Clubs and keen players who train without a partner need a table tennis ball launcher robot. It hangs at the far end of the table, serves balls one after another and collects the returned ones by itself. Each ball may differ from the last in aim, speed and spin. The player sets drills from a phone or a wireless pad. Indoors, one person hangs it on the table without tools or marks, and afterwards puts it in a cupboard.

A catch net of 1.2 kg on three 10 mm poles is sold with it. The robot carries the net, and whatever the net drops must run back to be served again. Children will use it too.

It is a middle-priced product. The maker moulds plastic goods. The volume pays for moulds but not for progressive dies, and people assemble it with hand tools.

| Item | Target or limit |
|---|---|
| Volume | 4,000 a year |
| Table | 1,525 x 2,740 mm; top 12 to 30 mm, or 90 mm with its apron |
| Balls | 40 mm, 2.7 g; at least 200 held |
| Collecting width | the whole table end |
| Rate | up to 90 balls a minute |
| Ball speed | 2 to 15 m/s |
| Spin | up to 80 rev/s at 15 m/s; top, back, both sides and the four diagonals |
| Aim sideways | either side line, from the middle of the player's half to its end |
| Aim in height | 15° down to 35° up |
| Full change of aim and spin | between two balls at 60 a minute |
| Mass without net | 9 kg at most |
| Stored size | 550 wide, 400 deep, 950 mm high at most |
| Supply | 24 V adapter that limits itself to 5 A; 100 W |
| Safety | a 10 mm finger must not reach the drives that aim it |

## Design

**What the table and the ball demand**

1. *Aim.* The middle of the player's half lies 2,055 mm from the robot's end, and the pan axis stands 172 mm behind that end. The side line needs atan(762 / 2,227) = 18.9°. I give pan ±22° and tilt -20° to +40°.

2. *Wheel speed.* Two wheels throw the ball at the mean of their surface speeds, and their difference spins it. 80 rev/s needs 2π x 0.04 x 80 = 20 m/s of difference, so at 15 m/s the wheels run at 25 and 5 m/s. A 55 mm wheel at 10,000 rpm gives 28.8 m/s.

3. *Hanging load.* Robot, net and a heaped load of 250 balls weigh 7.8 + 1.2 + 0.7 = 9.7 kg, or 95 N, roughly under the pan axis.

**Getting balls up to a head that moves**

4. A hopper above the head would feed by gravity, but someone would have to lift the collected balls into it. I collect at table level and push a queue of balls up from below. Ten balls weigh only 0.26 N.

5. The queue passes through the axes themselves: up the column, through a hollow pan spindle, round an elbow that tilts, and through a hollow roll spindle. The way is 43 mm wide. Bearings 6810 (50 x 65 x 7) leave the aluminium spindle a 3.5 mm wall; the next smaller size, with a 45 mm bore, would leave 1 mm. Pan and roll share spindle, spacer, bearings, circlip and pinion.

6. In the feeder a soft drum of 20 mm radius rolls each ball along a rubber wall, in a gap of 38.6 mm. At 80 rpm its surface runs at 168 mm/s and the ball at half that: 84 / 42 = 2 balls a second, or 120 a minute, since touching balls lie 42 mm apart along the curve. Fins sweep balls into the gap, and two springs stir the heap. A jam is backed off by reversing.

7. A spring leaf in the riser keeps the queue from running back. Two more hold the next ball 11 mm short of the wheels until the feeder pushes it through.

**Spin in eight directions**

8. Three fixed wheels would need no roll axis. With 30 W motors they and the 15 W feeder give 105 W at their shafts alone, over the limit. I use two wheels and roll the whole head from 0 to 135°. Swapping the fast and the slow wheel gives the opposite spin, so four positions 45° apart give all eight directions.

9. Each wheel is an aluminium hub with a silicone tread. The gap is 36 mm, and slots in the motor plates let each wheel move about 1 mm either way. With an estimated inertia of 2 x 10⁻⁵ kg m², swapping fast and slow takes 731 rad/s x 2 x 10⁻⁵ / 0.03 N m = 0.49 s.

**Three axes and what drives them**

10. *Pan:* a NEMA 17 stepper walks round a fixed acetal sector, 5 to 1, with 1.2 N m rated. Reaching 120°/s in 0.1 s with about 0.03 kg m² takes 0.6 N m.

11. *Tilt:* the head, about 1.1 kg, hangs up to 127 mm ahead of the axis at the lowest tilt: 1.4 N m, and about 1.6 N m with the carrier. Gearing like the pan's gives 1.2 N m and would let the head fall when switched off. A brass worm on an acetal wheel, 30 to 1, gives 3 N m. Its lead angle of 4.8° locks it if friction exceeds tan 4.8° x cos 20° = 0.08, so it has no brake; creep of the greased worm under vibration is to be tested, and would call for one. The head's weight stays ahead of the axis at every tilt and takes up the play.

12. *Roll:* a small geared stepper turns a ring gear 4 to 1, with 0.4 N m. About 0.006 kg m² brought to 270°/s in 0.1 s takes 0.3 N m.

**Hanging on a table without marking it**

13. A screw clamp with a 50 mm jaw would press with 95 x 172 / 50 = 330 N and would have to open past a 90 mm apron. Instead a rubber-soled pad rests on the top, and two steel braces reach underneath, 94 mm below the playing surface. Their M6 feet screw up to the top.

14. Splayed by 20°, the feet act 163 mm ahead of the pad's hinge: 95 x 182 / 163 = 106 N, or 53 N each. The 12 mm bar sees 53 N x 180 mm / 170 mm³ = 56 MPa. Ribs inside the base hook behind the well's skirt and take the braces' pull.

**Catching over 1.5 m, storing in a cupboard**

15. Two troughs hinge on a central well. Their floors fall 4° toward it. A front rim 2 mm above the table at the well and rising 1° outward would stand 13 mm above it at the tips and stop a trickling ball. So the rim lies 2 mm below the playing surface beside the well and 7 mm at the tips, and still takes the ball when the robot hangs half a degree askew. The pad's front edge is 16 mm high; it is pointed and as wide as the hinge, 124 mm, to turn balls past both. Folded upright, the troughs are to be held by O-rings squeezed in the hinges, whose friction is still to be worked out. The braces lift out.

**How the pieces are made**

- Injection moulding suits 4,000 a year. Shells, troughs, well and base are ABS. Carrier, wheel frame, pan housing and neck are PA6-GF30, and all but the neck have their bearing seats bored afterwards. Ball channel, sector and ring gear are acetal.
- Carrier and ball channel are split on the middle plane, so that cores can leave the elbow and the channel.
- Yoke frame, worm bracket and roll disc are laser-cut and bent, which needs no die. The motor plates, 8,000 a year, justify a simple compound die.
- Spindles, spacers, worm, tilt pins and wheel hubs are turned; the worm wheel is turned and hobbed. Treads are cured on their hubs.
- Bought: motors, bearings, Hall and infrared sensors, magnets, screws.

**Leads across turning joints**

- Leads climb behind the ball channel and swing in an arc slot of the deck. They are tied at a guarded window in the yoke frame.
- One 11 mm cable hangs in a loop from yoke to head, with 24 V and a serial line. A board in the head drives the wheels, so no motor phases cross the roll axis.

**Assembly and service**

1. Bolt the net's hub and bracket to the well; close the column and stand it on the well.
2. Build the yoke with both steppers. Slide on the pan housing and fit its circlip in the open, then draw all of it onto the column with four tie rods.
3. Close the carrier; add roll drive, hood, worm wheel, wheel frame and wheels; close the head.
4. Pin the carrier in the yoke; fit covers and cheeks.
5. From below, fit channel, feeder and base.
6. Hang troughs and pad; insert the braces.

Four screws release the base for service of board and feeder.

**Check against the brief**

- Volume: met by the processes above. Price: not costed.
- Table: met; the arms clear a 90 mm apron by 4 mm.
- Balls held: met. A loose layer is 74 in each trough, where even the outermost ball has its centre 2 mm below the front rim, and two layers in the well add 72: 220.
- Collecting width: 1,547 mm inside, but missed for a ball that trickles dead onto the pad's point.
- Rate: met on paper, 120 a minute.
- Speed and spin: wheel speeds suffice; slip, and steady running at the 700 rpm that 2 m/s needs, are to be tested.
- Aim: met, 22° against 18.9°, and -20° to +40°.
- Change between balls: the slowest axes need 0.5 s plus 0.1 s of ramp, against 1 s. To be tested.
- Mass: 7.8 kg so far; to be weighed again with the muzzle's tube, the feeder's guard, the steel backing and stronger braces.
- Stored size: about 460 x 350 x 840 mm without the muzzle's tube; whether that fits in the 50 mm of depth left is to be checked.
- Supply: met at exactly 24 V, by a limit. Wheels and feeder give 75 W at their shafts, but their own current limits would let them take 24 V x (2 + 2 + 1.15) A = 124 W. So the main board measures the supply's current and holds the whole robot to 4.1 A, or 98 W, by lowering the wheels' limit first; what that costs in quickness is to be tested. An adapter 2% high would pass 100 W, so the limit must follow the voltage too.
- Safety: not shown for the drives that aim it. The yoke's seams are about 2 mm wide, but at full pan the hole in its floor reaches some 10 mm past the deck: it must shrink, or the deck grow. The widest gap in the head's rear, beside the roll's stop, is 6 mm.
- Use by children: missed; a finger can reach the wheels through the muzzle, a hand the feeder through the well, and a child leaning on a trough could bring the robot down.
- Net: the poles fit, with three sockets 10.2 mm wide; the strength of hub, bracket and well under 1.2 kg is to be worked out, and the balls' way back tested.
- Phone or wireless pad: there is a pairing key, but radio and app are still to be designed.
- Hanging without tools or marks: the feet turn by hand and bear on rubber; one person must try it, and look for stains.

**Weak spots**

- The muzzle must pass a ball, so a finger can reach the wheels through it: safe use by children is missed. There is no emergency stop; the power switch cuts all drives. A ball-wide tube must put the wheels beyond reach; test fingers and a child's hand set its length, at a cost in stored depth. The model below lacks this tube, and the steel backing, stronger braces and feeder's guard that I ask for next; each of them holds up its release, as does the hole in the yoke's floor.
- The mouldings round the brace sockets may give about 2.5° under load (estimate); the feet take it up. A child leaning on a trough could break them or the pad's hinge and drop the robot, so safety is missed here too: both places need steel backing, and it and the braces must be sized and tested for that, within the 1.2 kg of mass left.
- At the lowest tilt the head clears the yoke by only about 2 mm. At the tilt drive's peak of 4 N m a finger there gets up to (4 + 1.6) / 0.089 = 63 N. The motor backs off when stalled, but must also lower the head on less current; both are to be tested.
- Pan play of 0.34° (0.3 mm between the teeth at 50 mm radius) shifts a ball some 13 mm at the middle of the player's half.
- A hand in the open well can reach the feeder's drum, which pulls with up to 2 N m / 0.02 m = 100 N; it needs a guard and a lower current limit.
- The column has no hatch for a jam that reversing does not free; it and the channel must get one.
- A ball that trickles dead onto the pad's point can stop there; how slow a ball its flanks still turn aside is to be tested, and the point made sharper or lower.

design.py (build123d, millimetres) builds the pieces and their assembly, and ends with product, the parts list, where each made piece names the folder of its shop programs. Its other words: bodies: what moves as one, the first standing still; joins: how the copies of a body hold; joints: a tree, each at 0 in the pose drawn; stops: copies that meet at the end of a range; couples: gears, screws, belts and cables; cables: drawn only; order: each copy with the way it comes from, and how far; show: about six seconds of the product at work; stands: false if it is held, hung or bolted down; mounted: what a wall, door or bench holds; comes_out: pulls right out; bends: pressed aside as the other moves; yearly: how many are made in a year; spec: the ratings, loads, sizes and flows of such a product; drives: what moves each axis; tools: tool points with their payload. Part 1 of 4:

FILE: design.py
"""Table tennis robot: a ball server with pan, tilt and roll on a folding tray that hangs at the table's end."""

import functools
import math
from bisect import bisect
from itertools import accumulate

from build123d import *


# Heights count from the table's top, y from its end. The catch net and its poles are taken off.
TABLE = 221  # the table's top above the feet
BALL, BORE = 40, 43  # ITTF ball, and the clear way for it
PAN, TILT, ROLL = 22, 6, 4
PAN_RANGE, TILT_RANGE, ROLL_RANGE = (-22, 22), (-20, 40), (0, 135)
PAN_Y, TILT_Z = 172, 190  # the pan axis behind the table's end, the tilt axis above its top
HEAD_OUT, HEAD_UP = 108, 73  # the head's centre from the tilt axis

# Mouldings
WALL, THICK, DRAFT, FINE = 2.5, 3, 1, 0.6
BOSS, PILOT, CLEAR, SINK = 6.4, 2.3, 3.2, 6.6  # for 2.9 mm screws
PRESS = 0.08  # interference of a press fit in a moulding
SMALL_PILOT, SMALL_CLEAR = 1.7, 2.5  # for 2.2 mm screws
SHEET, BEND = 2, 2  # thickness and inner radius of the sheet pieces

# Well and base
WELL_HALF, WELL_FRONT, WELL_REAR = 170, 8, 221  # at the joint with the base
BAY_HALF, BAY_REAR, BAY_R = 64.5, 260, 16  # the bay behind the column
RIM_AT, RIM_SLOPE = (4, -3), 6  # y and z of the front rim, below the playing surface, and its rise to the rear
RIM_FRONT, RIM_REAR, RIM_HOLE_X = 1, 233, 130
EYE, EYE_COLLAR = 6, (10, 1.2)  # the holes for the net's cords, and the raised collar round each
JOINT_Z, SILL_Z, MOUTH_Z, PLINTH_Z, BASE_Z, SILL = -90, -72, -125, -60, -218, 8
PLINTH_HALF, PLINTH_FRONT, PLINTH_R, PLINTH_HOLE = 63, 116, 55, 66.6
BASE_DRAFT, BASE_SCREW_Z, BASE_LIP = 1.5, -106, 2.2
BASE_SCREWS = [(x, y) for x in (-150, 150) for y in (28, 201)]
FEET = [(x, y) for x in (-125, 125) for y in (35, 195)]
PANEL_Z, JACK_X, SWITCH_X, KEY_X, LAMP_X = -150, -125, -100, -125, -100  # the rear panel
KEY_Z = -120
BASE_VENTS = [(x, 60) for x in range(-120, -59, 10)]
HUB_Z, HUB_STAND, POLE, POLE_FAN, POLE_SEAT = -56, 46, 10.2, 52, 12  # sockets for the net's 10 mm poles, which stand clear of the yoke
HUB_PLAN, HUB_DEPTH = (62, -16, 76, 36), 13  # half width, foot, top and its corners
HUB_BOLTS = [(x, y) for x in (-40, 40) for y in (6, 60)]

# Troughs
TROUGH_END, TROUGH_RIM_END, TROUGH_CORNER, TROUGH_ROUND = 777, 790, 26, 18
TROUGH_RISE, TROUGH_FALL, TROUGH_FLOOR = -0.5, 4, -70  # slopes of rim, which falls outward, and floor, and the floor at the well
HINGE_X, HINGE_Z, HINGE_GAP, EAR, FOLD = 158, -14, 1.4, 12, 92
FRICTION_RING, SPIGOT_D, SPIGOT = (7, 1.8), 7.3, 1.2  # each hinge's O-ring is stretched over a spigot, whose height also limits its squeeze
LIP, LIP_SPAN = 16, (34, 195)
RIM_START = (175, 194)  # where the front and the rear rim begin
LACE_SLOTS, LACE_SLOT = range(205, 746, 108), (26, 4)
END_HOLES, END_KNOB = (45, 190), (776, 115, 14)

# Table pad and braces
PAD_Y, PAD_Z, PAD_HALF, PAD_BARREL, SOLE = -10, 12, 62, 9, 4
PAD_SIDE, PAD_TIP = -42, 10  # where the pad's sides turn in by 45 degrees to its point, and the point's radius
PAD_WALL = (64, 2.4)  # half width and top of the well's front wall behind the pad's hinge
PAD_SLOPE, PAD_FLARE, KNUCKLE_IN, KNUCKLE_OUT, KNUCKLE_R = 2.6, (-16, -32), 45.7, 62, 10.5
PAD_NECK = KNUCKLE_IN - HINGE_GAP
HEEL, PAD_RIBS = (42, 19.5, 5), (-36, -30, -16, 0, 16, 30, 36)  # the heel's half width, reach and top about the hinge
BRACE_D, BRACE_X, BRACE_Y, BRACE_SEAT, BRACE_Z, SOCKET_Z = 12, 75, -4, -205, -100, -126  # the arms pass under a top and apron of 90 in all
SOCKET_RIBS, SOCKET_RIB = (-5.5, 5.5), (1.8, 22.5, 0.5)  # two ribs behind each socket: thickness at the top, y of the back at the socket's mouth, and draft
LUG_TIP, LUG_PLAY = (13.2, -82), 0.2  # y and z of each rib's tip, and its play behind the well's skirt
BRACE_BEND, BRACE_REACH, BRACE_END, BRACE_SPLAY, TOP = 24, 180, 10, 20, 25  # TOP: the table's thickness
FOOT_STUD, FOOT_TURNS, PAD_FOLD, BRACE_SWING = 100, (-59, 42), 87, (-59, 90)  # how far the feet screw, and pad and braces fold

# Feeder, all
FEED_AT, BOWL_R, BOWL_FLOOR = (39, 84), 62.5, -172
DRUM_R, DRUM_Z, HUB_CORE = 20, (-169, -135), 15
FINS, FIN_REACH, FIN_T, FIN_TIER = 4, 31, 2, (7, 16)  # above and below the ball's middle, they sweep it into the gap and fold over there
HUB_TOP, STIR_ANGLE, STIR_PEG = -112, 65, 9  # the springs rise through the heap and just clear the column's plinth
STIR_LENGTH, STIR_SEAT, STIR_D, STIR_WIRE, STIR_GRIP = 40, 1.8, 6, 0.8, 0.2  # the pegs open the coils by the grip
FEED_WALL_R, FEED_WALL_SPAN, FEED_RAMP, WALL_BED = 58.6, (180, 300), 25, 0.8  # the gap to the drum is 38.6; the strip lies in a bed, its nose flush with the bowl
FEED_MOTOR_Z, FEED_SHAFT = -177, (8, 7, 25)
HUB_WEB = FEED_MOTOR_Z + FEED_SHAFT[2] - WALL  # the hub is pressed on until its web is flush with the shaft's end
HUB_GRIP = 0.05  # interference of its broached bore
FEED_HOLES = [(x, y) for x in (-10, 30) for y in (-14, 14)]  # 5840 gearbox, M4 on 40 x 28
BOWL_EARS = [(73, a) for a in (15, 200, 315)]
ELBOW_R, INLET_Y, CHANNEL_TOP, CHANNEL_SCREW_X, LEAF_Z = 55, -68, 64, 40, -22
CHANNEL_Z = BOWL_FLOOR + BORE / 2
LEAF_T, LEAF_W, LEAF_SEAT, LEAF_ANGLE, LEAF_BEND, LEAF_LENGTH, LEAF_FOOT = 0.2, 7, 29.5, 30, 1, 38, (4, 6)

# Column: rows of z, half width, front and rear, about the pan axis
COLUMN_ROWS = [(PLINTH_Z, 54, -55, 80), (-5, 53.5, -55, 80), (25, 53, -51, 79), (55, 52.5, -48, 78), (70, 53, -48.5, 79), (78, 55.5, -51, 82), (83, 59.5, -55, 87), (86.5, 63.5, -59, 91)]
COLUMN_FULL, COLUMN_SEAM = 2.6, 14
DECK_Z = COLUMN_ROWS[-1][0] + THICK
COLUMN_SCREWS, COLUMN_BOSS = [(x, z) for x in (-43, 43) for z in (-38, 40)], (-5, -28)  # y of the front bosses' top and floor
INSERT_Z, INSERT_SIZE, INSERT_SEAT, INSERT_SCREW_X = 20, (20, 80), -38, 16
TIE_RODS, TIE_SEAT, TIE_RIB = [(-31, -31), (31, -31), (-35, 30), (35, 30)], 85, (7, 11)
LOOM, LOOM_HOLE, LOOM_SLOT, SLACK = (61, 98), 22, 18, 14  # the leads' radius and angle in the yoke; they swing free in a slot of the deck
PLUG_WAY = (11, 7)  # passes a three-way XH plug

# Pan and roll share spindle, bearings, ring and pinion, all
BEARING = (50, 65, 7)  # 6810
FLANGE_D, FLANGE_T, SHOULDER_D, SPINDLE_LENGTH, SPACER_BORE = 68, 5, 54, 38, 50.2
SEATS, GROOVE = (7, 26), (47, 33, 2.15)  # from the flange's face; groove for a DIN 471 ring of 50
BOLT_R, BOLT_ANGLE, SPINDLE_PILOT = 30, 20, (47, 1.8)  # the pilot centres the spindle in its plate
SLEEVE_R, SHOULDER_R, SLEEVE_Z = 35.5, 31.2, 58
MODULE, PINION_TEETH, SECTOR_TEETH, RING_TEETH, BACKLASH = 1, 20, 100, 80, 0.15
PINION_FACE, PINION_HUB, GEAR_FACE, MOTOR_SHAFT = 8, 3.5, 7, (5, 4.5, 15)
PAN_MOTOR_ANGLE, SECTOR_SPAN, SECTOR_SCREWS = 62, (-9, 9), [(43, 12), (43, 112)]
MAGNET, PAN_MAGNET, PAN_SENSOR_Z = 6, (42, -22), 92.5
PAN_STOP_R, PAN_STOP_D, OVERRUN = 43, 10, 3  # pan and roll meet their stops so far past their range
STEPPER, STEPPER_HOLES, STEPPER_PILOT = (42.3, 40), 31, 22  # NEMA 17

# Yoke: rows of z, half width, front and rear, about the pan axis
CREASE_Z, YOKE_TOP, YOKE_FULL = 138, 186, 2.8
BOWL_ROWS = [(91.5, 62, -58, 100), (95, 70, -64, 108), (102, 77, -68, 114), (120, 84.5, -71, 119), (CREASE_Z, 92, -72, 124)]  # the crease's front leaves the head room to roll at its lowest tilt
COVER_ROWS, COVER_FULL = [BOWL_ROWS[-1], (153, 86, -53, 122), (165, 81, -44, 118), (176, 76, -40, 111), (YOKE_TOP + 1, 68, -40, 98)], 4.4
YOKE_SCREWS = [(-35, -56), (35, -56), (-42, 86), (42, 86)]
GROMMET_Z, GROMMET_Y, GROMMET_HOLE, HEAD_CABLE = 111, -68.5, 13.5, 11
POD = [(-36, -46, 12), (56, -20, 16), (56, 38, 26), (-36, 38, 26)]  # y, z and corner radius, about the tilt axis
POD_IN, POD_OUT, CHEEK_OUT, CHEEK_BEVEL = 36.6, 74, 83.5, (-6, 11)
RIB_PITCH, RIB_ANGLE, VENT_AT, VENT_ANGLE, VENT_PITCH, VENT_SIZE, VENTS = 3.6, 35, (18, -2), -18, 4.6, (24, 2.4), 7
FRAME_Z, FRAME_T, UPRIGHT_X, UPRIGHT = 103, 3, 57, (-24, 28, 221)
FRAME_TOP, FRAME_FRONT, FRAME_WINDOW = FRAME_Z + FRAME_T, -54, (-20, 3, 49, 73, 8)  # the window is the cables' way
TIE_SLOT = (-8.5, 79)  # a cable tie binds the leads to the window's rear edge
COVER_SCREWS, TILT_SENSOR = [(-16, -20), (20, 23)], (19, 10)
NECK_TOP, TONGUE_SCREW_Y, TONGUE = 156, 28.5, (14, 63, 1, 1.5)  # tongue: width, height, thickness, bend

# Tilt drive, all
WORM_MODULE, WORM_R, WORM_TEETH, WORM_X, WHEEL_FACE = 2, 12, 30, -42, 10
WORM_LEAD = math.pi * WORM_MODULE
WORM_Z = TILT_Z - WORM_R - WORM_MODULE * WORM_TEETH / 2
WORM_HELIX = math.degrees(math.atan(WORM_MODULE / (2 * WORM_R)))
TILT_MOTOR_Y, BRACKET_T, BRACKET_FRONT, BRACKET_HALF, BRACKET_SCREWS = 57, 4, -24, 12, (-7, 39)
BRACKET_DOWELS, DOWEL, DOWEL_GRIP = (3, 29), 3, 0.02
WORM_HUB, WORM_THREAD, WORM_NOSE, WORM_SET = (11, 4, 26), (43, 71), (6.5, 75, 77), 10  # along the worm from the motor's face
PIN_SEAT, WORM_SEAT, WORM_BACKLASH, MAGNET_DEPTH = 12, 12.99, 0.3, 7  # the worm's seat is 13 N7
TRUNNION_D, TRUNNION_X, PIN_FLANGE, PIN_SCREW, WHEEL_SCREWS = 27, 54, (26, 2.5), 9.5, [(19, a) for a in (40, 160, 280)]
TILT_BEARING, TRUNNION_BORE = (8, 22, 7), 18.5  # 608
TILT_MAGNET, TILT_MAGNET_LENGTH = (TILT_SENSOR[0], TILT_RANGE[0] - 10), 10  # it runs 3 from its sensor, which switches 3 degrees before the lowest tilt

# Carrier and hood, about the tilt axis, all
LEAN, MOUTH, MOUTH_HALF, ELBOW_OUTER, ELBOW_INNER, CARRIER_FRONT, KNUCKLE_D = 10, 14, 27, 62, 8, -44, 46
CARRIER_SCREWS, HOOD_SCREWS, HOOD_SEAT = [(21.5, 62), (-18.5, 97.5), (-39, 30)], [(27.5, 42), (4.5, 84.5)], 25
HOOD_HALF, HOOD_REAR, HOOD_TOP, HOOD_LOW, HOOD_CORNER, HOOD_ROUND = 35.5, 38, 142, 20, 34, 22
REAR_SKIRT, FRONT_SKIRT, SKIRT_WALL = (55, -11, 70), (36, 206), 2  # radius and span: drums about the tilt axis, which shut the yoke's top at every tilt
REAR_LIP, FRONT_LIP = 4, 2  # the covers' lips rise so far above the axis to meet them
CARRIER_DOWELS = [(-40, 41), (16.5, 73)]

# Head, about its centre, z along the barrel
HEAD_R, HEAD_FRONT, FACE_R, FACE_FLAT, FACE_Z = 97.5, 61.7, 67.8, 65.8, 59.5
HEAD_REAR, REAR_HOLE_R = -HEAD_OUT - CARRIER_FRONT, 70
MUZZLE_R, MUZZLE_BORE, MUZZLE_Z = 34.6, 28.3, 69
LIGHT_R, LIGHT_SIZE, GROMMET_ANGLE = 50.3, (11, 27), -74
FACE_SEAT, FLOOR_Z, MUZZLE_SCREW_X, LIGHT_SCREW_X = 54, 50, 43, 11
SHELL_BOSS = (9, 32)  # top and floor of the front shell's bosses
FACE_SCREWS = [(57, a) for a in range(45, 360, 90)]
SHELL_SCREWS, REAR_SCREWS = [(87, a) for a in range(40, 360, 90)], [(76, a) for a in range(15, 360, 90)]
PLATE_Z, PLATE_R, POST_Z = -47, 81, -25
STOP_TAB, STOP_LUG = (62, 10, 15), (6, 8)  # the roll's stop: radius, width and height of the tab, diameter and height of its lugs
RING_SPAN, RING_SCREWS, ROLL_MAGNET = (-12, 22), [(50, 140), (50, 210), (50, 283)], (47, 118)
WHEEL_D, WHEEL_GAP, WHEEL_WIDTH, WHEEL_WEB, WHEEL_Z, TREAD = 55, 36, 16, 4, 8, 5
WHEEL_Y = (WHEEL_D + WHEEL_GAP) / 2
TREAD_KEYS, TREAD_KEY, TREAD_KEY_Z, TREAD_LINING = 12, 4, -2, 1.5  # the tread runs through holes in the rim into a lining
STOP_POSTS, STOP_LEAF = [(41, 122), (41, 302)], (5, 12.5, 60, 19.5)  # the ball stops: width, foot, angle and length of each leaf
WEB_X, WEB_HALF, WHEEL_MOTOR_HOLES, WHEEL_BOSS = 12, 18.5, 25, (12, 7)
MOTOR_POSTS = [(35, 22), (27, 70)]
BEAM_Y, BEAM_Z, BEAM_X = 34, 44, 10

# Boards: size, holes and sockets about each board's centre, all
BOARD_T = 1.6
MAIN_AT, MAIN_SIZE = (-93, 135, -206), (104, 110)
MAIN_HOLES = [(x, y) for x in (-47, 47) for y in (-50, 50)] + [(0, 0)]
MAIN_PLUGS = {"supply": (-30, 48), "panel": (-8, 48), "head": (24, 49), "pan": (45, 34), "tilt": (45, 17), "roll": (45, 0), "pan home": (45, -14), "tilt home": (45, -26), "roll home": (45, -38), "feed": (22, -48)}
DRIVER_AT, DRIVER_SIZE = (53, -16, POST_Z), (44, 60)
DRIVER_HOLES = [(18, 26), (12, -25), (-17, -25)]
DRIVER_PLUGS = {"main": (-2, -24), "upper": (-1, 26), "lower": (-17, -1), "upper light": (17, 14), "lower light": (17, 3), "beam": (17, -10)}
LIGHT_BOARD = (30, 26)


# ---------------------------------------------------------------- features that many pieces share

AXES = {"X": Vector(1, 0, 0), "Y": Vector(0, 1, 0), "Z": Vector(0, 0, 1)}
CUT, CLIP = Mode.SUBTRACT, Mode.INTERSECT


def tan(angle):
    return math.tan(math.radians(angle))


def polar(r, angle):
    return r * math.cos(math.radians(angle)), r * math.sin(math.radians(angle))


def round_about(spots):
    return [polar(*spot) for spot in spots]


def across(axis, level):
    """The sketch plane square to an axis: its coordinates are x, y for Z; y, z for X; x, z for Y."""
    return {"X": Plane.YZ.offset(level), "Y": Plane.XZ.offset(-level), "Z": Plane.XY.offset(level)}[axis]


def seat(at, level, way="+Z"):
    """The place of a part that stands at a level, with its z along way."""
    return Location(Plane(across(way[1], level).from_local_coords(at), x_dir=AXES["Y" if way[1] == "X" else "X"], z_dir=AXES[way[1]] * int(way[0] + "1")))


def outline(corners):
    """A polygon; a corner's third number is its radius."""
    with BuildSketch() as sketch:
        with BuildLine():
            Polyline(*[c[:2] for c in corners], close=True)
        make_face()
        for corner in corners:
            if len(corner) > 2 and corner[2] > 0:
                fillet(sketch.vertices().sort_by_distance((*corner[:2], 0))[0], corner[2])
    return sketch.face()


def oblong(u0, u1, v0, v1, r=0):
    return outline([(u0, v0, r), (u1, v0, r), (u1, v1, r), (u0, v1, r)])


def stadium(length, width, at=(0, 0), angle=0):
    with BuildSketch() as sketch:
        with Locations(at):
            SlotOverall(length, width, rotation=angle)
    return sketch.face()


def sector(r, start, end):
    return Face(Wire([Edge.make_line((0, 0), polar(r, start)), Edge.make_three_point_arc(*round_about((r, a) for a in (start, (start + end) / 2, end))), Edge.make_line(polar(r, end), (0, 0))]))


def arc_slot(r, middle, swing, width):
    with BuildSketch() as sketch:
        SlotArc(Edge.make_three_point_arc(*round_about((r, middle + a) for a in (-swing, 0, swing))), width)
    return sketch.face()


def hexagon(flats):
    return outline(round_about((flats / math.sqrt(3), a) for a in range(0, 360, 60)))


def grown(face, by):
    return Face(face.outer_wire().offset_2d(by)) if by else face


def prism(face, start, end, axis="Z", draft=0):
    """The face drawn from start to end along an axis; it narrows on the way by the draft, or widens if that is negative."""
    way = AXES[axis] * (end - start)
    solid = Solid.extrude(across(axis, start) * face, way)
    if not draft:
        return solid
    sides = [f for f in solid.faces() if abs(f.normal_at().dot(AXES[axis])) < 0.5]
    return solid.draft(sides, Plane(AXES[axis] * start, z_dir=way), draft)


def block(x0, x1, y0, y1, z0, z1):
    return Solid.make_box(x1 - x0, y1 - y0, z1 - z0, Plane((x0, y0, z0)))


def peg(at, d, root, tip, axis="Z", draft=0):
    """A pin of diameter d at its tip, thicker by the draft toward its root."""
    on = Plane(across(axis, root).from_local_coords(at), z_dir=AXES[axis] * (tip - root))
    length = abs(tip - root)
    return Solid.make_cone(d / 2 + length * tan(draft), d / 2, length, on) if draft else Solid.make_cylinder(d / 2, length, on)


def pegs(spots, d, root, tip, axis="Z", draft=0):
    return [peg(at, d, root, tip, axis, draft) for at in spots]


def bosses(spots, root, tip, axis="Z", d=BOSS):
    add(pegs(spots, d, root, tip, axis, FINE))


def holes(spots, d, start, end, axis="Z", draft=0):
    add(pegs(spots, d, start, end, axis, draft), mode=CUT)


def pilots(spots, mouth, floor, axis="Z", d=PILOT):
    """Cored holes for tapping screws, narrowing from their mouth by the draft."""
    holes(spots, d + 0.05 - 2 * abs(floor - mouth) * tan(FINE), mouth, floor, axis, FINE)


def turned(corners, arc=360):
    """A profile of (r, z) corners turned about Z."""
    return Solid.revolve(Plane.XZ * outline(corners), arc, Axis.Z)


def under(point, normal):
    """All that lies behind a plane."""
    return Solid.make_box(3000, 3000, 600, Plane(Plane(point, z_dir=normal).from_local_coords((-1500, -1500, -600)), Plane(point, z_dir=normal).x_dir, normal))


def flatted(d, over_flat, start, end):
    """A shaft with a flat toward +x, or its bore."""
    return peg((0, 0), d, start, end) - block(over_flat - d / 2, d, -d, d, min(start, end), max(start, end))


def teeth(module, count, numbers, backlash=BACKLASH):
    """The edges of 20 degree involute teeth, from root to root; tooth 0 points along +x."""
    pitch, involute = module * count / 2, lambda a: math.tan(a) - a
    base, root, tip = pitch * math.cos(math.radians(20)), pitch - 1.25 * module, pitch + module
    half = lambda r: math.degrees((math.pi * module / 2 - backlash) / (2 * pitch) + involute(math.radians(20)) - involute(math.acos(min(base / r, 1))))
    edges = []
    for k in numbers:
        middle = 360 * k / count
        rising, falling = ([polar(r, middle + side * half(r)) for r in (root, pitch, tip)] for side in (-1, 1))
        if edges:
            edges.append(Edge.make_line(edges[-1] @ 1, rising[0]))
        edges += [Edge.make_three_point_arc(*rising), Edge.make_line(rising[2], falling[2]), Edge.make_three_point_arc(*falling[::-1])]
    return edges


def gear(module, count, backlash=BACKLASH):
    edges = teeth(module, count, range(count), backlash)
    return Face(Wire([*edges, Edge.make_line(edges[-1] @ 1, edges[0] @ 0)]))


def toothed_arc(count, span):
    """A slice of a gear, from its centre, with the teeth of these numbers."""
    edges = teeth(MODULE, count, range(span[0], span[1] + 1))
    return Face(Wire([Edge.make_line((0, 0), edges[0] @ 0), *edges, Edge.make_line(edges[-1] @ 1, (0, 0))]))


def meshed(wheel_turn, toward, wheel_teeth):
    """The turn of a pinion that lies in the direction toward from its wheel."""
    return toward + 180 + (180 + (toward - wheel_turn) * wheel_teeth) / PINION_TEETH


def section(z, half, front, rear, full, seam=None, side=0):
    """A shell's level outline. Its halves lean in from their seam by the draft: left and right, or front and rear of y = seam."""
    edges = []
    for high in (half, -half) if seam is None else (rear - seam, front - seam):
        wide, lean = ((rear - front) / 2 if seam is None else half), tan(DRAFT) * abs(high)
        at = (lambda u, v: Vector(v, (front + rear) / 2 + u, z)) if seam is None else (lambda u, v: Vector(u, seam + v, z))
        turns = [k * math.pi / 400 for k in range(401)]
        rise = [abs(math.sin(t)) ** (2 / full) if 0 < k < 400 else 0 for k, t in enumerate(turns)]
        fine = [at((wide - lean * r) * math.copysign(abs(math.cos(t)) ** (2 / full), math.cos(t)), high * r) for t, r in zip(turns, rise)]
        run = [0, *accumulate((b - a).length for a, b in zip(fine, fine[1:]))]
        spots = [(bisect(run, s := run[-1] * k / 12) - 1, s) for k in range(1, 12)]
        points = [fine[0], *(fine[i] + (fine[i + 1] - fine[i]) * ((s - run[i]) / (run[i + 1] - run[i])) for i, s in spots), fine[-1]]
        ways = [(at(-lean, way * high) - at(0, 0)).normalized() * (run[-1] / 12) for way in (1, -1)]
        edges.append(Edge.make_spline(points, ways, parameters=list(range(13)), scale=False))
    return Wire([edges[side < 0], Edge.make_line(edges[0] @ 0, edges[0] @ 1)] if side else edges)


def skin(rows, full, wall=0, seam=None, side=0, count=16, fuller=0):
    """A smooth body through rows, fuller toward the last, or with wall the room inside it, which runs 1 past both ends."""
    steps = [math.dist(a, b) for a, b in zip(rows, rows[1:])]
    rates = [[(v - u) / h for u, v in zip(a, b)] for a, b, h in zip(rows, rows[1:], steps)]
    slopes = [rates[0], *([2 * p * q / (p + q) if p * q > 0 else 0 for p, q in zip(a, b)] for a, b in zip(rates, rates[1:])), rates[-1]]
    even = []
    for i in range(count):
        s, k = i * sum(steps) / (count - 1), 0
        while k < len(steps) - 1 and s > steps[k]:
            s, k = s - steps[k], k + 1
        t, h = s / steps[k], steps[k]
        even.append([(1 + 2 * t) * (1 - t) ** 2 * a + t * (1 - t) ** 2 * h * p + t * t * (3 - 2 * t) * b + t * t * (t - 1) * h * q for a, b, p, q in zip(rows[k], rows[k + 1], slopes[k], slopes[k + 1])])
    if wall:
        near = [(even[max(k - 1, 0)], even[min(k + 1, count - 1)]) for k in range(count)]
        even = [[row[0], *(row[i] + way * wall * math.hypot(1, (b[i] - a[i]) / (b[0] - a[0])) for i, way in ((1, -1), (2, 1), (3, -1)))] for row, (a, b) in zip(even, near)]
        for end, inner, past in ((0, 1, -1), (-1, -2, 1)):
            even[end] = [u + (u - v) * past / (even[end][0] - even[inner][0]) for u, v in zip(even[end], even[inner])]
    return Solid.make_loft([section(*row, full + fuller * ((row[0] - rows[0][0]) / (rows[-1][0] - rows[0][0])) ** 2, seam, side) for row in even])


def fold(y0, y1, t, r):
    """A square bend along Y, from a sheet that lies on z = 0 at x < 0 to one that stands at x = r to r + t."""
    return Solid.revolve(across("X", 0) * oblong(y0, y1, 0, t), 90, Axis((0, 0, r + t), (0, -1, 0)))


def flange_bolts(turn=0):
    return round_about((BOLT_R, turn + a) for a in (BOLT_ANGLE, -BOLT_ANGLE, 180 + BOLT_ANGLE, 180 - BOLT_ANGLE))


def stepper_bolts(at=(0, 0)):
    return [(at[0] + u * STEPPER_HOLES / 2, at[1] + v * STEPPER_HOLES / 2) for u in (-1, 1) for v in (-1, 1)]


def moved(spots, by):
    return [(u + by[0], v + by[1]) for u, v in spots]


def both(u, v=0):
    return [(-u, v), (u, v)]


# ---------------------------------------------------------------- well, troughs and clamp

def well_plan(inset=0, half=WELL_HALF):
    x, front, rear, bay, back = half - inset, WELL_FRONT + inset, WELL_REAR - inset, BAY_HALF - inset, BAY_REAR - inset
    return outline([(-x, front), (x, front), (x, rear), (bay, rear), (bay, back, BAY_R - inset), (-bay, back, BAY_R - inset), (-bay, rear), (-x, rear)])


def well_wall(y, z):
    """Where the well's front or rear face, given at the joint, lies at the height z."""
    return y + math.copysign((z - JOINT_Z) * tan(DRAFT), y - PAN_Y)


def rim_z(y, x=WELL_HALF):
    return RIM_AT[1] + (y - RIM_AT[0]) * tan(RIM_SLOPE) + (x - WELL_HALF) * tan(TROUGH_RISE)


def under_rim(depth=0, rise=0):
    return under((WELL_HALF, RIM_AT[0], RIM_AT[1] - depth), (-tan(rise), -tan(RIM_SLOPE), 1))


def funnel(inset, top, r, low):
    """The well's floor, from its four walls down to the feeder's mouth."""
    x, front, rear = WELL_HALF - inset, WELL_FRONT + inset, WELL_REAR - inset
    corners = [Vector(*c, top) for c in ((x, front), (x, rear), (-x, rear), (-x, front))]
    on = lambda a: Vector(*FEED_AT, low) + Vector(*polar(r, a))
    mouth = [Edge.make_three_point_arc(on(a), on(a + 45), on(a + 90)) for a in (-45, 45, 135, 225)]
    return Solid.make_loft([Wire.make_polygon(corners), Wire(mouth)], ruled=True)


def plinth(inset):
    x, front, rear = PLINTH_HALF - inset, PLINTH_FRONT + inset, BAY_REAR - max(inset + 0.5, 1.5)
    plan = outline([(-x, front, PLINTH_R - inset), (x, front, PLINTH_R - inset), (x, rear, BAY_R - 2), (-x, rear, BAY_R - 2)])
    return prism(plan, PLINTH_Z - inset, MOUTH_Z - inset, draft=-DRAFT)


def well_opening():
    """Between the front and the rear wall, over the sill, and out to both troughs."""
    return prism(well_plan(THICK, WELL_HALF + 60), JOINT_Z, 60, draft=-DRAFT) - under((0, 0, SILL_Z), (0, 0, 1))


@functools.cache
def well_room():
    """The room for the balls."""
    return well_opening() + funnel(SILL, SILL_Z, BOWL_R, MOUTH_Z + THICK) + peg(FEED_AT, 2 * BOWL_R, MOUTH_Z, MOUTH_Z + THICK) - plinth(0)


def eyes(spots, rise=0):
    """The collars round the holes in the rim."""
    return [peg(at, EYE_COLLAR[0] - 0.6, rim_z(at[1], at[0] if rise else WELL_HALF) - 1.2, rim_z(at[1], at[0] if rise else WELL_HALF) + 3, draft=4) & under_rim(-EYE_COLLAR[1], rise) for at in spots]


def knuckle_profile(inset=0):
    r, rear = KNUCKLE_R - inset, well_wall(WELL_FRONT, PAD_Z) + THICK - inset
    return outline([(PAD_Y - r, PAD_Z - r), (rear, PAD_Z - r), (rear, PAD_Z + r, 5 - inset), (PAD_Y - r, PAD_Z + r, r)])


def knuckle_pocket(side, out=KNUCKLE_OUT):
    return prism(knuckle_profile(THICK), side * (KNUCKLE_IN + 3.3), side * out, "X", -FINE)


def hub_bolt_holes():
    return moved(HUB_BOLTS, (0, HUB_Z))


@functools.cache
def make_well():
    column, low = (0, PAN_Y), PAD_Z - KNUCKLE_R
    with BuildPart() as well:
        add(prism(well_plan(), JOINT_Z, 50, draft=-DRAFT))
        add(prism(well_plan(WALL), JOINT_Z, SILL_Z - THICK, draft=FINE), mode=CUT)
        add(prism(well_plan(1.2), JOINT_Z, JOINT_Z + WALL), mode=CUT)  # rebate for the base's lip
        add(funnel(SILL - THICK, SILL_Z - WALL, BOWL_R + THICK, MOUTH_Z))
        bosses(BASE_SCREWS, SILL_Z - 2, BASE_SCREW_Z, d=7)
        bosses(moved(round_about(BOWL_EARS), FEED_AT), SILL_Z - 2, MOUTH_Z)
        for x in (side * BRACE_X + dx for side in (-1, 1) for dx in (-10, 10)):  # they back the skirt where the braces pull on it
            add(prism(oblong(x - 1, x + 1, WELL_FRONT + 1, WELL_FRONT + 15), SILL_Z - 1, JOINT_Z + THICK, draft=DRAFT))
        add(well_room(), mode=CUT)
        add(plinth(THICK), mode=CUT)
        add((under_rim() + block(-PAD_WALL[0], PAD_WALL[0], 0, 12, -30, PAD_WALL[1])) & under((0, 0, rim_z(RIM_REAR)), (0, 0, 1)), mode=CLIP)
        # The rim, with a hole for a cord of the net on each side
        end, rear = WELL_HALF + 1, well_wall(WELL_REAR, rim_z(WELL_REAR)) - 1
        for strip in (oblong(-end, -PAD_WALL[0], RIM_FRONT, WELL_FRONT), oblong(PAD_WALL[0], end, RIM_FRONT, WELL_FRONT), oblong(-end, -BAY_HALF, rear, RIM_REAR), oblong(BAY_HALF, end, rear, RIM_REAR)):
            add((prism(strip, -10, 40) & under_rim()) - under_rim(THICK - 0.2))
        add(block(-PAD_WALL[0], PAD_WALL[0], RIM_FRONT + 1, WELL_FRONT, PAD_WALL[1] - THICK + 0.2, PAD_WALL[1]))  # the higher rim under the pad's knuckles
        add(eyes(both(RIM_HOLE_X, RIM_REAR - 5.5)))
        holes(both(RIM_HOLE_X, RIM_REAR - 5.5), EYE, 10, 40)
        # The pad's knuckles, their ribs, and the stop for its heel
        for side in (-1, 1):
            x0, x1 = sorted((side * KNUCKLE_IN, side * KNUCKLE_OUT))
            foot = oblong(x0, x1, PAD_Y - KNUCKLE_R, well_wall(WELL_FRONT, low) + THICK)
            add(prism(foot, low, low + 2 * KNUCKLE_R, draft=DRAFT) & prism(knuckle_profile(-0.01), x0, x1, "X"))
            for x in (x0 + 2, x1 - 2):
                add(prism(oblong(x - 0.8, x + 0.8, WELL_FRONT, WELL_FRONT + 12), PAD_Z + 3, MOUTH_Z + THICK, draft=-FINE) & (well_room() + block(x0, x1, 0, 20, low, 30)))
            add(knuckle_pocket(side), mode=CUT)
        add(block(-HEEL[0], HEEL[0], RIM_FRONT + 3, WELL_FRONT + 1, 1, SOLE))
        holes([(PAD_Y, PAD_Z)], 5.2, -KNUCKLE_OUT, KNUCKLE_OUT, "X")
        # The column's seat
        add([Pos(*column) * ledge for ledge in column_seat(COLUMN_ROWS[0], 1)])
        add(Pos(*column) * column_spigot(COLUMN_ROWS[0], 2.9, PLINTH_Z, PLINTH_Z + THICK))
        bosses(both(CHANNEL_SCREW_X, PAN_Y), PLINTH_Z, PLINTH_Z + 7)
        holes(both(CHANNEL_SCREW_X, PAN_Y), PILOT, PLINTH_Z - THICK, PLINTH_Z + 7)
        for y in [y + side * TIE_RIB[0] for _, y in TIE_RODS[::2] for side in (-1, 1)]:  # a rib on each side of each tie nut
            add(prism(oblong(-PLINTH_HALF, PLINTH_HALF, PAN_Y + y - 0.9, PAN_Y + y + 0.9), PLINTH_Z - THICK, PLINTH_Z - THICK - TIE_RIB[1], draft=DRAFT) & plinth(1))
        holes([column], PLINTH_HOLE, PLINTH_Z - THICK - TIE_RIB[1], PLINTH_Z, draft=DRAFT)
        for spots, d in (([polar(*LOOM)], LOOM_HOLE), (TIE_RODS, 4.5)):
            holes(moved(spots, column), d, PLINTH_Z - THICK, PLINTH_Z)
        for spots, floor in ((BASE_SCREWS[:2], 7.5), (BASE_SCREWS[2:], 11)):
            pilots(spots, BASE_SCREW_Z, SILL_Z - floor, d=2.8)
        holes(moved(round_about(BOWL_EARS), FEED_AT), PILOT, MOUTH_Z, MOUTH_Z + 7.5)
        holes(both(HINGE_X, HINGE_Z), 5.2, 0, RIM_REAR, "Y")
        holes(hub_bolt_holes(), 4.5, BAY_REAR - 4, BAY_REAR + 5, "Y")
    return well.part


def base_body(inset=0, top=JOINT_Z):
    return prism(well_plan(inset), JOINT_Z, BASE_Z + inset, draft=BASE_DRAFT)


def panel(x, z):
    """A place on the base's rear wall, z outward."""
    return Pos(x, WELL_REAR - (JOINT_Z - z) * tan(BASE_DRAFT), z) * Rot(-90 - BASE_DRAFT, 0, 0)


def panel_holes(out=1):
    """For the jack, the rocker switch, the pairing key and the lamp."""
    rear = (WELL_REAR - 7, WELL_REAR + out, "Y")
    middle = lambda z: z + WALL / 2 * tan(BASE_DRAFT)
    return [peg((JACK_X, middle(PANEL_Z)), 8.2, *rear), prism(oblong(SWITCH_X - 9.6, SWITCH_X + 9.6, middle(PANEL_Z) - 6.45, middle(PANEL_Z) + 6.45), *rear),
            peg((KEY_X, middle(KEY_Z)), 7.2, *rear), peg((LAMP_X, middle(KEY_Z)), 5.1, *rear)]


def base_wells():
    return pegs(BASE_SCREWS, 8.4, BASE_Z - 1, BASE_SCREW_Z - WALL, draft=DRAFT)


def socket_room(x):
    """Above a brace's socket."""
    return prism(outline([(BRACE_Y - 12, SOCKET_Z), (BRACE_Y + 7.5, SOCKET_Z), (BRACE_Y + 10.2, JOINT_Z), (BRACE_Y - 12, JOINT_Z)]), x - 12, x + 12, "X")


def socket_rib(x):
    """Inside the front wall. It ends in a lug with a lead-in, which hooks behind the well's skirt and takes the brace's pull."""
    (thick, back, draft), (tip, top), face, lip = SOCKET_RIB, LUG_TIP, WELL_FRONT + WALL + LUG_PLAY, JOINT_Z + BASE_LIP
    lug = [(face - 1, lip), (face, lip), (face + 0.1, top - 1.5), (face + 0.9, top), (tip, top)]
    side = outline([(face - 1, BASE_Z), *lug, (back, SOCKET_Z), (back + (SOCKET_Z - BASE_Z) * tan(DRAFT), BASE_Z)])
    rib = prism(oblong(x - thick / 2, x + thick / 2, 0, 2 * back), top, BASE_Z, draft=-draft) & prism(side, x - 5, x + 5, "X")
    return rib & (base_body(1) + prism(well_plan(1), JOINT_Z, top))


@functools.cache
def make_base():
    sockets = both(BRACE_X, BRACE_Y)
    with BuildPart() as base:
        add(base_body())
        for x, y in sockets:
            add(peg((x, y), 17.4, SOCKET_Z, BASE_Z, draft=FINE))  # down to the floor, which takes the brace's push
            add(prism(oblong(x - 2.2, x + 2.2, y, WELL_FRONT + 6.5), JOINT_Z, BASE_Z, draft=FINE) - socket_room(x))  # its web runs up to the rim
        add(base_body(WALL), mode=CUT)
        add(prism(well_plan(1.4), JOINT_Z, JOINT_Z + BASE_LIP) - prism(well_plan(WALL), JOINT_Z, JOINT_Z + BASE_LIP))
        add([socket_rib(x + dx) for x, _ in sockets for dx in SOCKET_RIBS])
        add(pegs(BASE_SCREWS, 13.2, BASE_Z + 1, BASE_SCREW_Z, draft=DRAFT))
        add(base_wells(), mode=CUT)
        holes(BASE_SCREWS, 3.8, BASE_SCREW_Z - WALL, BASE_SCREW_Z)
        bosses(moved(MAIN_HOLES, MAIN_AT), BASE_Z + 1, MAIN_AT[2])
        holes(moved(MAIN_HOLES, MAIN_AT), PILOT, BASE_Z + WALL, MAIN_AT[2])
        holes(sockets, BRACE_D + 0.2, SOCKET_Z, BRACE_SEAT, draft=FINE)
        holes(sockets, 11, BASE_Z, BRACE_SEAT - THICK, draft=FINE)
        add(panel_holes(), mode=CUT)
        add([prism(stadium(30, 3, at, 90), BASE_Z, BASE_Z + WALL) for at in BASE_VENTS], mode=CUT)
    return base.part


def trough_side(y, z):
    """Where the trough's front or rear face lies at the height z, inside the well's face y."""
    return well_wall(y, z) - math.copysign(THICK + HINGE_GAP, y - PAN_Y)


@functools.cache
def trough_body(inset=0):
    front, rear, end, r = trough_side(WELL_FRONT, JOINT_Z) + inset, trough_side(WELL_REAR, JOINT_Z) - inset, TROUGH_END - 2 - inset, TROUGH_CORNER - inset
    with BuildPart() as body:
        add(prism(outline([(100 - inset, front), (end, front, r), (end, rear, r), (100 - inset, rear)]), JOINT_Z, 80, draft=-DRAFT))
        add(under((WELL_HALF, 0, TROUGH_FLOOR - THICK + inset), (-tan(TROUGH_FALL), 0, 1)), mode=CUT)
        floor = body.faces().sort_by(Axis.Z)[0]
        fillet(floor.edges().sort_by(Axis.X)[1:], TROUGH_ROUND - inset)
    return body.part


def ear_faces():
    """The y of each ear's outer face at the hinge, and the way that it looks."""
    return [(trough_side(y, HINGE_Z), out) for y, out in ((WELL_FRONT, -1), (WELL_REAR, 1))]


def end_knob(inset=0):
    x, y, r = END_KNOB
    top = rim_z(y, x) + r - inset
    return Pos(x, y) * turned([(0, -40), (r - inset + 1.4, -40), (r - inset, top, r - inset - 1), (0, top)])


@functools.cache
def make_right_trough():
    rim = under_rim(0, TROUGH_RISE)
    rim_plan = outline([(RIM_START[0], RIM_FRONT), (TROUGH_RIM_END, RIM_FRONT, TROUGH_CORNER), (TROUGH_RIM_END, RIM_REAR, TROUGH_CORNER), (RIM_START[1], RIM_REAR), (RIM_START[1], PAN_Y), (RIM_START[0], PAN_Y)])
    with BuildPart() as trough:
        add(trough_body())
        add(prism(rim_plan, -20, 60) - under_rim(THICK - 0.2, TROUGH_RISE))
        add(trough_body(THICK), mode=CUT)
        add(rim, mode=CLIP)
        add(end_knob() & (trough_body(1) + (block(700, 800, 0, 230, -10, 80) - under_rim(1, TROUGH_RISE))))
        add(end_knob(WALL), mode=CUT)
        # The ears for the hinge, and the lip that stops against the well
        add(trough_end(), mode=CUT)
        add(trough_lip())
        for y, out in ear_faces():
            add(peg((HINGE_X, HINGE_Z), SPIGOT_D, y - out, y + out * SPIGOT, "Y"))
        holes([(HINGE_X, HINGE_Z)], 5.2, 0, RIM_REAR, "Y")
        # Slots and holes for the net's laces
        for y in (RIM_FRONT + 4.5, RIM_REAR - 6):
            add([prism(stadium(*LACE_SLOT, (x + 12, y)), -20, 60) for x in LACE_SLOTS], mode=CUT)
        cords = [(TROUGH_RIM_END - 6.5, y) for y in END_HOLES]
        add(eyes(cords, TROUGH_RISE))
        holes(cords, EYE, -10, 60)
    return trough.part


def trough_end():
    """What is cut from the trough's open end, to leave an ear on each wall."""
    root, ear = WELL_HALF + 0.8, HINGE_X - EAR
    return prism(outline([(90, 90), (90, -100), (root + 1, -100), (root, TROUGH_FLOOR + TROUGH_ROUND), (ear, HINGE_Z - EAR, 8), (ear - 2, 90)]), -10, 250, "Y")


def trough_lip():
    face = lambda z: WELL_HALF + (z - JOINT_Z) * tan(DRAFT) + 0.02
    top, low = TROUGH_FLOOR, TROUGH_FLOOR - LIP
    profile = outline([(face(top), top), (face(low), low), (face(low) + WALL, low), (face(top) + THICK, top)])
    return prism(profile, 20, 210, "Y") & prism(oblong(160, 180, *LIP_SPAN), top, low, draft=DRAFT)


@functools.cache
def make_left_trough():
    with BuildPart() as trough:
        add(make_right_trough())
        mirror(about=Plane.YZ, mode=Mode.REPLACE)
    return trough.part


def pad_front(inset=0):
    """The corners from neck to neck, round the point that turns balls past the hinge."""
    neck, half, (start, end), by = PAD_NECK - inset, PAD_HALF - inset, PAD_FLARE, inset * tan(22.5)
    right = [(neck, start - by), (half, end - by), (half, PAD_SIDE + by)]
    return [(-x, y) for x, y in right] + [(0, PAD_SIDE - PAD_HALF + inset * math.sqrt(2), PAD_TIP - inset)] + right[::-1]


def pad_body(inset=0):
    """About the hinge."""
    neck, rear, low = PAD_NECK - inset, PAD_BARREL - inset, SOLE - PAD_Z
    plan = outline([(neck, rear), (-neck, rear), *pad_front(inset)])
    side = outline([(rear + 0.1, low - 1), (rear + 0.1, rear + rear * tan(PAD_SLOPE), rear), (-110, rear - 110 * tan(PAD_SLOPE)), (-110, low - 1)])
    return prism(plan, low, PAD_BARREL + 1, draft=DRAFT) & prism(side, -70, 70, "X")


def pad_heel(inset=0):
    """A ribbed box behind the hinge, which bears on the well's front wall."""
    half, reach, top = HEEL
    return prism(oblong(inset - half, half - inset, 0, reach - inset), SOLE - PAD_Z, top - inset, draft=DRAFT)


def pad_room(wall):
    return pad_body(wall) + pad_heel(wall)


@functools.cache
def make_table_pad():
    low = SOLE - PAD_Z
    with BuildPart() as pad:
        add(pad_body())
        fillet([e for e in pad.faces().sort_by(SortBy.AREA)[-2:].sort_by(Axis.Z)[-1].edges() if e.center().Y < -33], 1.2)
        add(pad_heel())
        add(pad_room(WALL), mode=CUT)
        ribs = [oblong(x - 0.8, x + 0.8, -110, HEEL[1]) for x in PAD_RIBS] + [oblong(-70, 70, y - 0.7, y + 0.7) for y in (-12, -35, -65)]
        add([prism(rib, low, PAD_BARREL, draft=-FINE) & pad_room(1) for rib in ribs])
        for side in (-1, 1):
            add(peg((0, 0), SPIGOT_D, side * (PAD_NECK - 1), side * (PAD_NECK + SPIGOT), "X"))
        holes([(0, 0)], 5.2, -PAD_HALF, PAD_HALF, "X")
    return pad.part


@functools.cache
def make_sole():
    with BuildPart() as sole:
        with BuildSketch():
            add(outline([(PAD_NECK - 1, 6, 3), (1 - PAD_NECK, 6, 3), *pad_front(1)]))
        extrude(amount=SOLE)
    return sole.part


@functools.cache
def make_brace():
    rise = BRACE_Z - BRACE_SEAT
    with BuildPart() as brace:
        with BuildLine(Plane.YZ):
            FilletPolyline((0, 0), (0, rise), (-BRACE_REACH - BRACE_END, rise), radius=BRACE_BEND)
        with BuildSketch():
            Circle(BRACE_D / 2)
        sweep()
        chamfer([brace.edges().filter_by(GeomType.CIRCLE).sort_by(axis)[0] for axis in (Axis.Y, Axis.Z)], 0.5)
        holes([(0, -BRACE_REACH)], 6, rise - BRACE_D, rise + BRACE_D)  # M6 for the levelling foot
    return brace.part


def hub_body(high, inset=0):
    half, foot, top, r = HUB_PLAN
    corners = [(inset - half, foot + inset, 6 - inset), (half - inset, foot + inset, 6 - inset), (half - inset, top - inset, r - inset), (inset - half, top - inset, r - inset)]
    return prism(outline(corners), 0, high - inset, draft=DRAFT)


def bracket_body(inset=0):
    """Its rim lies on z = 0, against the well."""
    flare = HUB_STAND * tan(DRAFT)
    return hub_body(HUB_STAND - flare, inset - flare)

@functools.cache
def make_hub_bracket():  # holds the poles off the yoke, and its flat back closes their sockets
    with BuildPart() as bracket:
        add(bracket_body())
        add(bracket_body(WALL), mode=CUT)
        ribs = [oblong(x - 0.7, x + 0.7, -30, 100) for x in (0, *{x for x, _ in HUB_BOLTS})] + [oblong(-70, 70, y - 0.7, y + 0.7) for y in {y for _, y in HUB_BOLTS}]
        add([prism(rib, 0, HUB_STAND - 1, draft=-FINE) & bracket_body(1) for rib in ribs])
        bosses(HUB_BOLTS, HUB_STAND - 1, 0, d=9)
        holes(HUB_BOLTS, 4.4, 0, HUB_STAND, draft=FINE)
    return bracket.part


def pole_ways(wall=0):
    way = oblong(-POLE / 2 - wall, POLE / 2 + wall, POLE_SEAT - wall, 100)
    return [Rot(0, 0, a) * prism(way, POLE + wall, 0, draft=FINE if wall else -FINE) for a in (-POLE_FAN, 0, POLE_FAN)]


@functools.cache
def make_pole_hub():  # three sockets, about 65 deep, for the poles of the net
    with BuildPart() as hub:
        add(hub_body(HUB_DEPTH))
        add(hub_body(HUB_DEPTH, WALL), mode=CUT)
        add([way & hub_body(HUB_DEPTH, 1) for way in pole_ways(WALL)])
        ribs = [oblong(-70, 70, y - 0.8, y + 0.8) for y in (HUB_BOLTS[0][1], (HUB_BOLTS[0][1] + HUB_BOLTS[1][1]) / 2, HUB_BOLTS[1][1])]
        add([prism(rib, 0, HUB_DEPTH - 1, draft=-FINE) & hub_body(HUB_DEPTH, 1) for rib in ribs])
        add(pole_ways(), mode=CUT)
        bosses(HUB_BOLTS, HUB_DEPTH - 1, 0, d=9)
        holes(HUB_BOLTS, 4.4, 0, HUB_DEPTH, draft=FINE)
    return hub.part


# ---------------------------------------------------------------- feeder and ball channel, all

def bowl_outlet():
    x = -FEED_AT[0]
    return prism(oblong(x - 24.3, x + 24.3, PAN_Y + INLET_Y - FEED_AT[1] - 0.3, 90), FEED_MOTOR_Z, MOUTH_Z, draft=-FINE)


def bowl_body(wall):
    return peg((0, 0), 2 * (BOWL_R + wall), MOUTH_Z, BOWL_FLOOR - (THICK if wall else 0), draft=DRAFT)


def wall_bed():
    return bowl_body(WALL_BED) & prism(sector(2 * BOWL_R, *FEED_WALL_SPAN), BOWL_FLOOR, MOUTH_Z, draft=-FINE)


@functools.cache
def make_feed_bowl():
    with BuildPart() as bowl:
        add(bowl_body(WALL))
        add([prism(stadium(22, 10, polar(r - 6, a), a), MOUTH_Z - THICK, MOUTH_Z) for r, a in BOWL_EARS])
        add([bowl_body(0), wall_bed()], mode=CUT)
        add(pegs(FEED_HOLES, 9, BOWL_FLOOR - 1, FEED_MOTOR_Z))
        add(bowl_outlet(), mode=CUT)
        holes(round_about(BOWL_EARS), CLEAR, MOUTH_Z - THICK, MOUTH_Z)
        holes([(0, 0)], 14.2, FEED_MOTOR_Z, BOWL_FLOOR)
        with Locations(*[(*at, BOWL_FLOOR) for at in FEED_HOLES]):
            CounterSinkHole(2.25, 4.5, 6, 90)
    return bowl.part


def hub_core():
    return peg((0, 0), 2 * HUB_CORE, HUB_TOP, BOWL_FLOOR + 1, draft=FINE)


def stirrers():
    """Each peg's root on the hub's rim, with z along its spring."""
    return [Rot(0, 0, turn) * Pos(HUB_CORE, 0, HUB_TOP) * Rot(0, 90 - STIR_ANGLE, 0) for turn in (180, 0)]


def hub_pockets():
    """From above, and from below round the shaft's boss."""
    d, web = 2 * (HUB_CORE - WALL), HUB_WEB
    upper = peg((0, 0), d - 0.5, HUB_TOP, web + WALL, draft=FINE) - pegs(both(HUB_CORE - 2.6), 5, web + WALL, HUB_TOP, draft=FINE)
    return upper, peg((0, 0), d - 0.4, BOWL_FLOOR + 1, web, draft=FINE) - peg((0, 0), 15, web, BOWL_FLOOR + 1, draft=FINE)


def hub_blank():
    """With a round-nosed peg on each side for the stirring springs."""
    r = (STIR_D + STIR_GRIP) / 2 - STIR_WIRE
    return hub_core() + [place * (peg((0, 0), 2 * r, -6, STIR_PEG) + Pos(0, 0, STIR_PEG) * Solid.make_sphere(r, angle1=0)) for place in stirrers()]


@functools.cache
def make_feed_hub():
    with BuildPart() as hub:
        add(hub_blank())
        add(hub_pockets(), mode=CUT)
        add(flatted(FEED_SHAFT[0] - HUB_GRIP, FEED_SHAFT[1] - HUB_GRIP, BOWL_FLOOR, HUB_WEB + THICK), mode=CUT)
        holes([(0, 0)], FEED_SHAFT[0] - 2.4, BOWL_FLOOR + 1, BOWL_FLOOR + 3, draft=40)  # lead-in; the flat bears on all the rest
    return hub.part


@functools.cache
def make_feed_drum():
    with BuildPart() as drum:
        add(turned([(10, DRUM_Z[0]), (DRUM_R, DRUM_Z[0], 1), (DRUM_R, DRUM_Z[1], 3), (10, DRUM_Z[1])]))
        tiers = [sorted(BOWL_FLOOR + BALL / 2 + side * z for z in FIN_TIER) for side in (-1, 1)]
        fins = [prism(oblong(-FIN_T / 2, FIN_T / 2, *tier), DRUM_R - 3, FIN_REACH, "X", DRAFT) for tier in tiers]
        add([Rot(0, 0, 360 * k / FINS) * fin for k in range(FINS) for fin in fins])
        add(hub_core(), mode=CUT)
    return drum.part


@functools.cache
def make_feed_wall():
    start, end = FEED_WALL_SPAN
    with BuildPart() as wall:
        with BuildSketch(Plane.XY.offset(BOWL_FLOOR + 1)):
            with BuildLine():
                ThreePointArc(*round_about((FEED_WALL_R, a) for a in (start, start + 40, end - FEED_RAMP)))
                ThreePointArc(*round_about([(FEED_WALL_R, end - FEED_RAMP), ((FEED_WALL_R + BOWL_R) / 2, end - FEED_RAMP / 2), (BOWL_R + 0.2, end)]))
                Line(*round_about([(BOWL_R + 0.2, end), (BOWL_R + 2, end)]))
                ThreePointArc(*round_about((BOWL_R + 2, a) for a in (end, start + 40, start)))
                Line(*round_about([(BOWL_R + 2, start), (FEED_WALL_R, start)]))
            make_face()
        extrude(amount=BALL - 4, dir=(0, 0, 1))
        add(bowl_body(WALL_BED), mode=CLIP)
    return wall.part


@functools.cache
def make_stirring_spring():
    with BuildPart() as spring:
        with BuildSketch():
            Circle(STIR_D / 2)
            Circle(STIR_D / 2 - STIR_WIRE, mode=CUT)
        extrude(amount=STIR_LENGTH)
    return spring.part


def channel_tube(r, past=0):
    """About the pan axis: from the feeder's outlet round the elbow, and up."""
    top = CHANNEL_Z + ELBOW_R
    elbow = Solid.revolve(Face(Wire.make_circle(r, Plane.XY.offset(top))), 90, Axis((0, -ELBOW_R, top), (-1, 0, 0)))
    return elbow + peg((0, CHANNEL_Z), 2 * r, INLET_Y - past, -ELBOW_R, "Y") + peg((0, 0), 2 * r, top, CHANNEL_TOP + past)


def channel_ears():
    """y, z and the way to the tube."""
    off = BORE / 2 + WALL + 3.8
    bend = [(-ELBOW_R + u, CHANNEL_Z + ELBOW_R + v, a + (180 if r > ELBOW_R else 0)) for r, a in ((ELBOW_R + off, -75), (ELBOW_R - off, -30)) for u, v in [polar(r, a)]]
    return [(y, z, 180 * (y > 0)) for y, z in ((-off, 45), (off, 45), (off, -45))] + bend


def clamp_ears(ears, height, hole, blind=0):
    """The ears by which two halves are screwed together, standing on x = 0."""
    for y, z, way in ears:
        bosses([(y, z)], 0, height, "X")
        add(prism(Pos(y, z) * Rot(0, 0, way) * oblong(0, 5.5, -1.4, 1.4), 0, height, "X", FINE))
    if hole == PILOT and height > 12:
        pilots([ear[:2] for ear in ears], height, 0, "X")
    else:
        holes([ear[:2] for ear in ears], hole, 0, height - blind, "X")


def channel_half(ear, hole):
    flange = PLINTH_Z - THICK
    with BuildPart() as half:
        add(channel_tube(BORE / 2 + WALL) & block(0, 50, -200, 200, -200, 200))
        add(prism(oblong(-40, 40, SLEEVE_Z + 1, SLEEVE_Z + 4), 0, 40, "X", FINE) & peg((0, 0), BEARING[1] + 0.2, 0, CHANNEL_TOP))
        add(prism(oblong(-16, 16, flange - 3.4, flange + PLINTH_HOLE / 2 * tan(FINE)), 0, CHANNEL_SCREW_X + 5, "X", FINE) - block(30, 60, -20, 20, flange, 0))
        add(prism(outline([(CHANNEL_SCREW_X - 1.7, -1.6, 1.5), (CHANNEL_SCREW_X + 6, -1.8), (CHANNEL_SCREW_X + 6, 1.8), (CHANNEL_SCREW_X - 1.7, 1.6, 1.5)]), flange - 5, flange + 1), mode=CUT)
        clamp_ears(channel_ears(), ear, hole)
        add(channel_tube(BORE / 2, 1), mode=CUT)
    return half.part


def fin_room():
    return peg((FEED_AT[0], FEED_AT[1] - PAN_Y), 2 * FIN_REACH + 3, BOWL_FLOOR - THICK, MOUTH_Z)


def leaf_window():
    return prism(oblong(-LEAF_W / 2 - 1, LEAF_W / 2 + 1, LEAF_Z + 12, LEAF_Z + 46), 15, 30, "X", -DRAFT)


@functools.cache
def make_right_channel():
    with BuildPart() as channel:
        add(channel_half(8, PILOT))
        add(prism(stadium(9, 6, (0, LEAF_Z), 90), BORE / 2 + 1, LEAF_SEAT, "X", DRAFT))
        holes([(0, LEAF_Z)], SMALL_PILOT, BORE / 2 + 1, LEAF_SEAT, "X")
        add(leaf_window(), mode=CUT)
        add(fin_room(), mode=CUT)
    return channel.part


@functools.cache
def make_left_channel():
    with BuildPart() as channel:
        add(channel_half(THICK, CLEAR))
        mirror(about=Plane.YZ, mode=Mode.REPLACE)
    return channel.part


def leaf(wide, back, foot, angle, length):
    """A strip of spring steel about its screw, bent up at the end of its foot."""
    t, half, axis = LEAF_T, wide / 2, Axis((foot, 0, LEAF_BEND + LEAF_T), (0, -1, 0))
    with BuildPart() as strip:
        add(prism(outline([(-back, -half, 2), (foot, -half), (foot, half), (-back, half, 2)]), 0, t))
        add(Solid.revolve(across("X", foot) * oblong(-half, half, 0, t), angle, axis))
        add(prism(outline([(foot, -half), (foot + length, -half, half - 0.5), (foot + length, half, half - 0.5), (foot, half)]), 0, t).rotate(axis, angle))
        holes([(0, 0)], SMALL_CLEAR, 0, t)
    return strip.part


@functools.cache
def make_check_leaf():  # a pawl without preload: it stands in the way, gives to a rising ball and props it end-on
    return leaf(LEAF_W, *LEAF_FOOT, LEAF_ANGLE, LEAF_LENGTH)


# ---------------------------------------------------------------- column

@functools.cache
def column_body(wall=0, side=0):
    return skin(COLUMN_ROWS, COLUMN_FULL, wall, COLUMN_SEAM, side, 24)


def column_spigot(row, inset, z0, z1):
    """A low ring that locates the column's halves from inside."""
    rings = [Solid.extrude(Face(section(z0, row[1] - by, row[2] + by, row[3] - by, COLUMN_FULL, COLUMN_SEAM)), (0, 0, z1 - z0)) for by in (inset, inset + 1.6)]
    return rings[0] - rings[1]


def insert_outline(by=0):
    return stadium(INSERT_SIZE[1] + 2 * by, INSERT_SIZE[0] + 2 * by, (0, INSERT_Z), 90)


def insert_window():
    return prism(insert_outline(0.15), -60, INSERT_SEAT, "Y", -FINE)


def column_wells():
    return pegs(COLUMN_SCREWS, 5.8, 90, COLUMN_BOSS[0] + THICK, "Y", FINE)


def column_rims(side):
    """The draft of both rims, beyond a land at the seam."""
    y = COLUMN_SEAM + 5 * side
    return [under((0, y, z), (0, -side * tan(FINE), way)) for z, way in ((COLUMN_ROWS[0][0], 1), (COLUMN_ROWS[-1][0], -1))]


def column_seat(row, way):
    """A ledge on the plinth or under the deck that follows the draft of the column's rim, so that the rim bears all round."""
    z, half, front, rear = row
    outer, inner = (Solid.extrude(Face(section(z - way, half - by, front + by, rear - by, COLUMN_FULL, COLUMN_SEAM)), (0, 0, 2 * way)) for by in (0.2, 7 if way < 0 else 3.6))
    return [(outer - inner) & column_rims(side)[way < 0] for side in (-1, 1)]
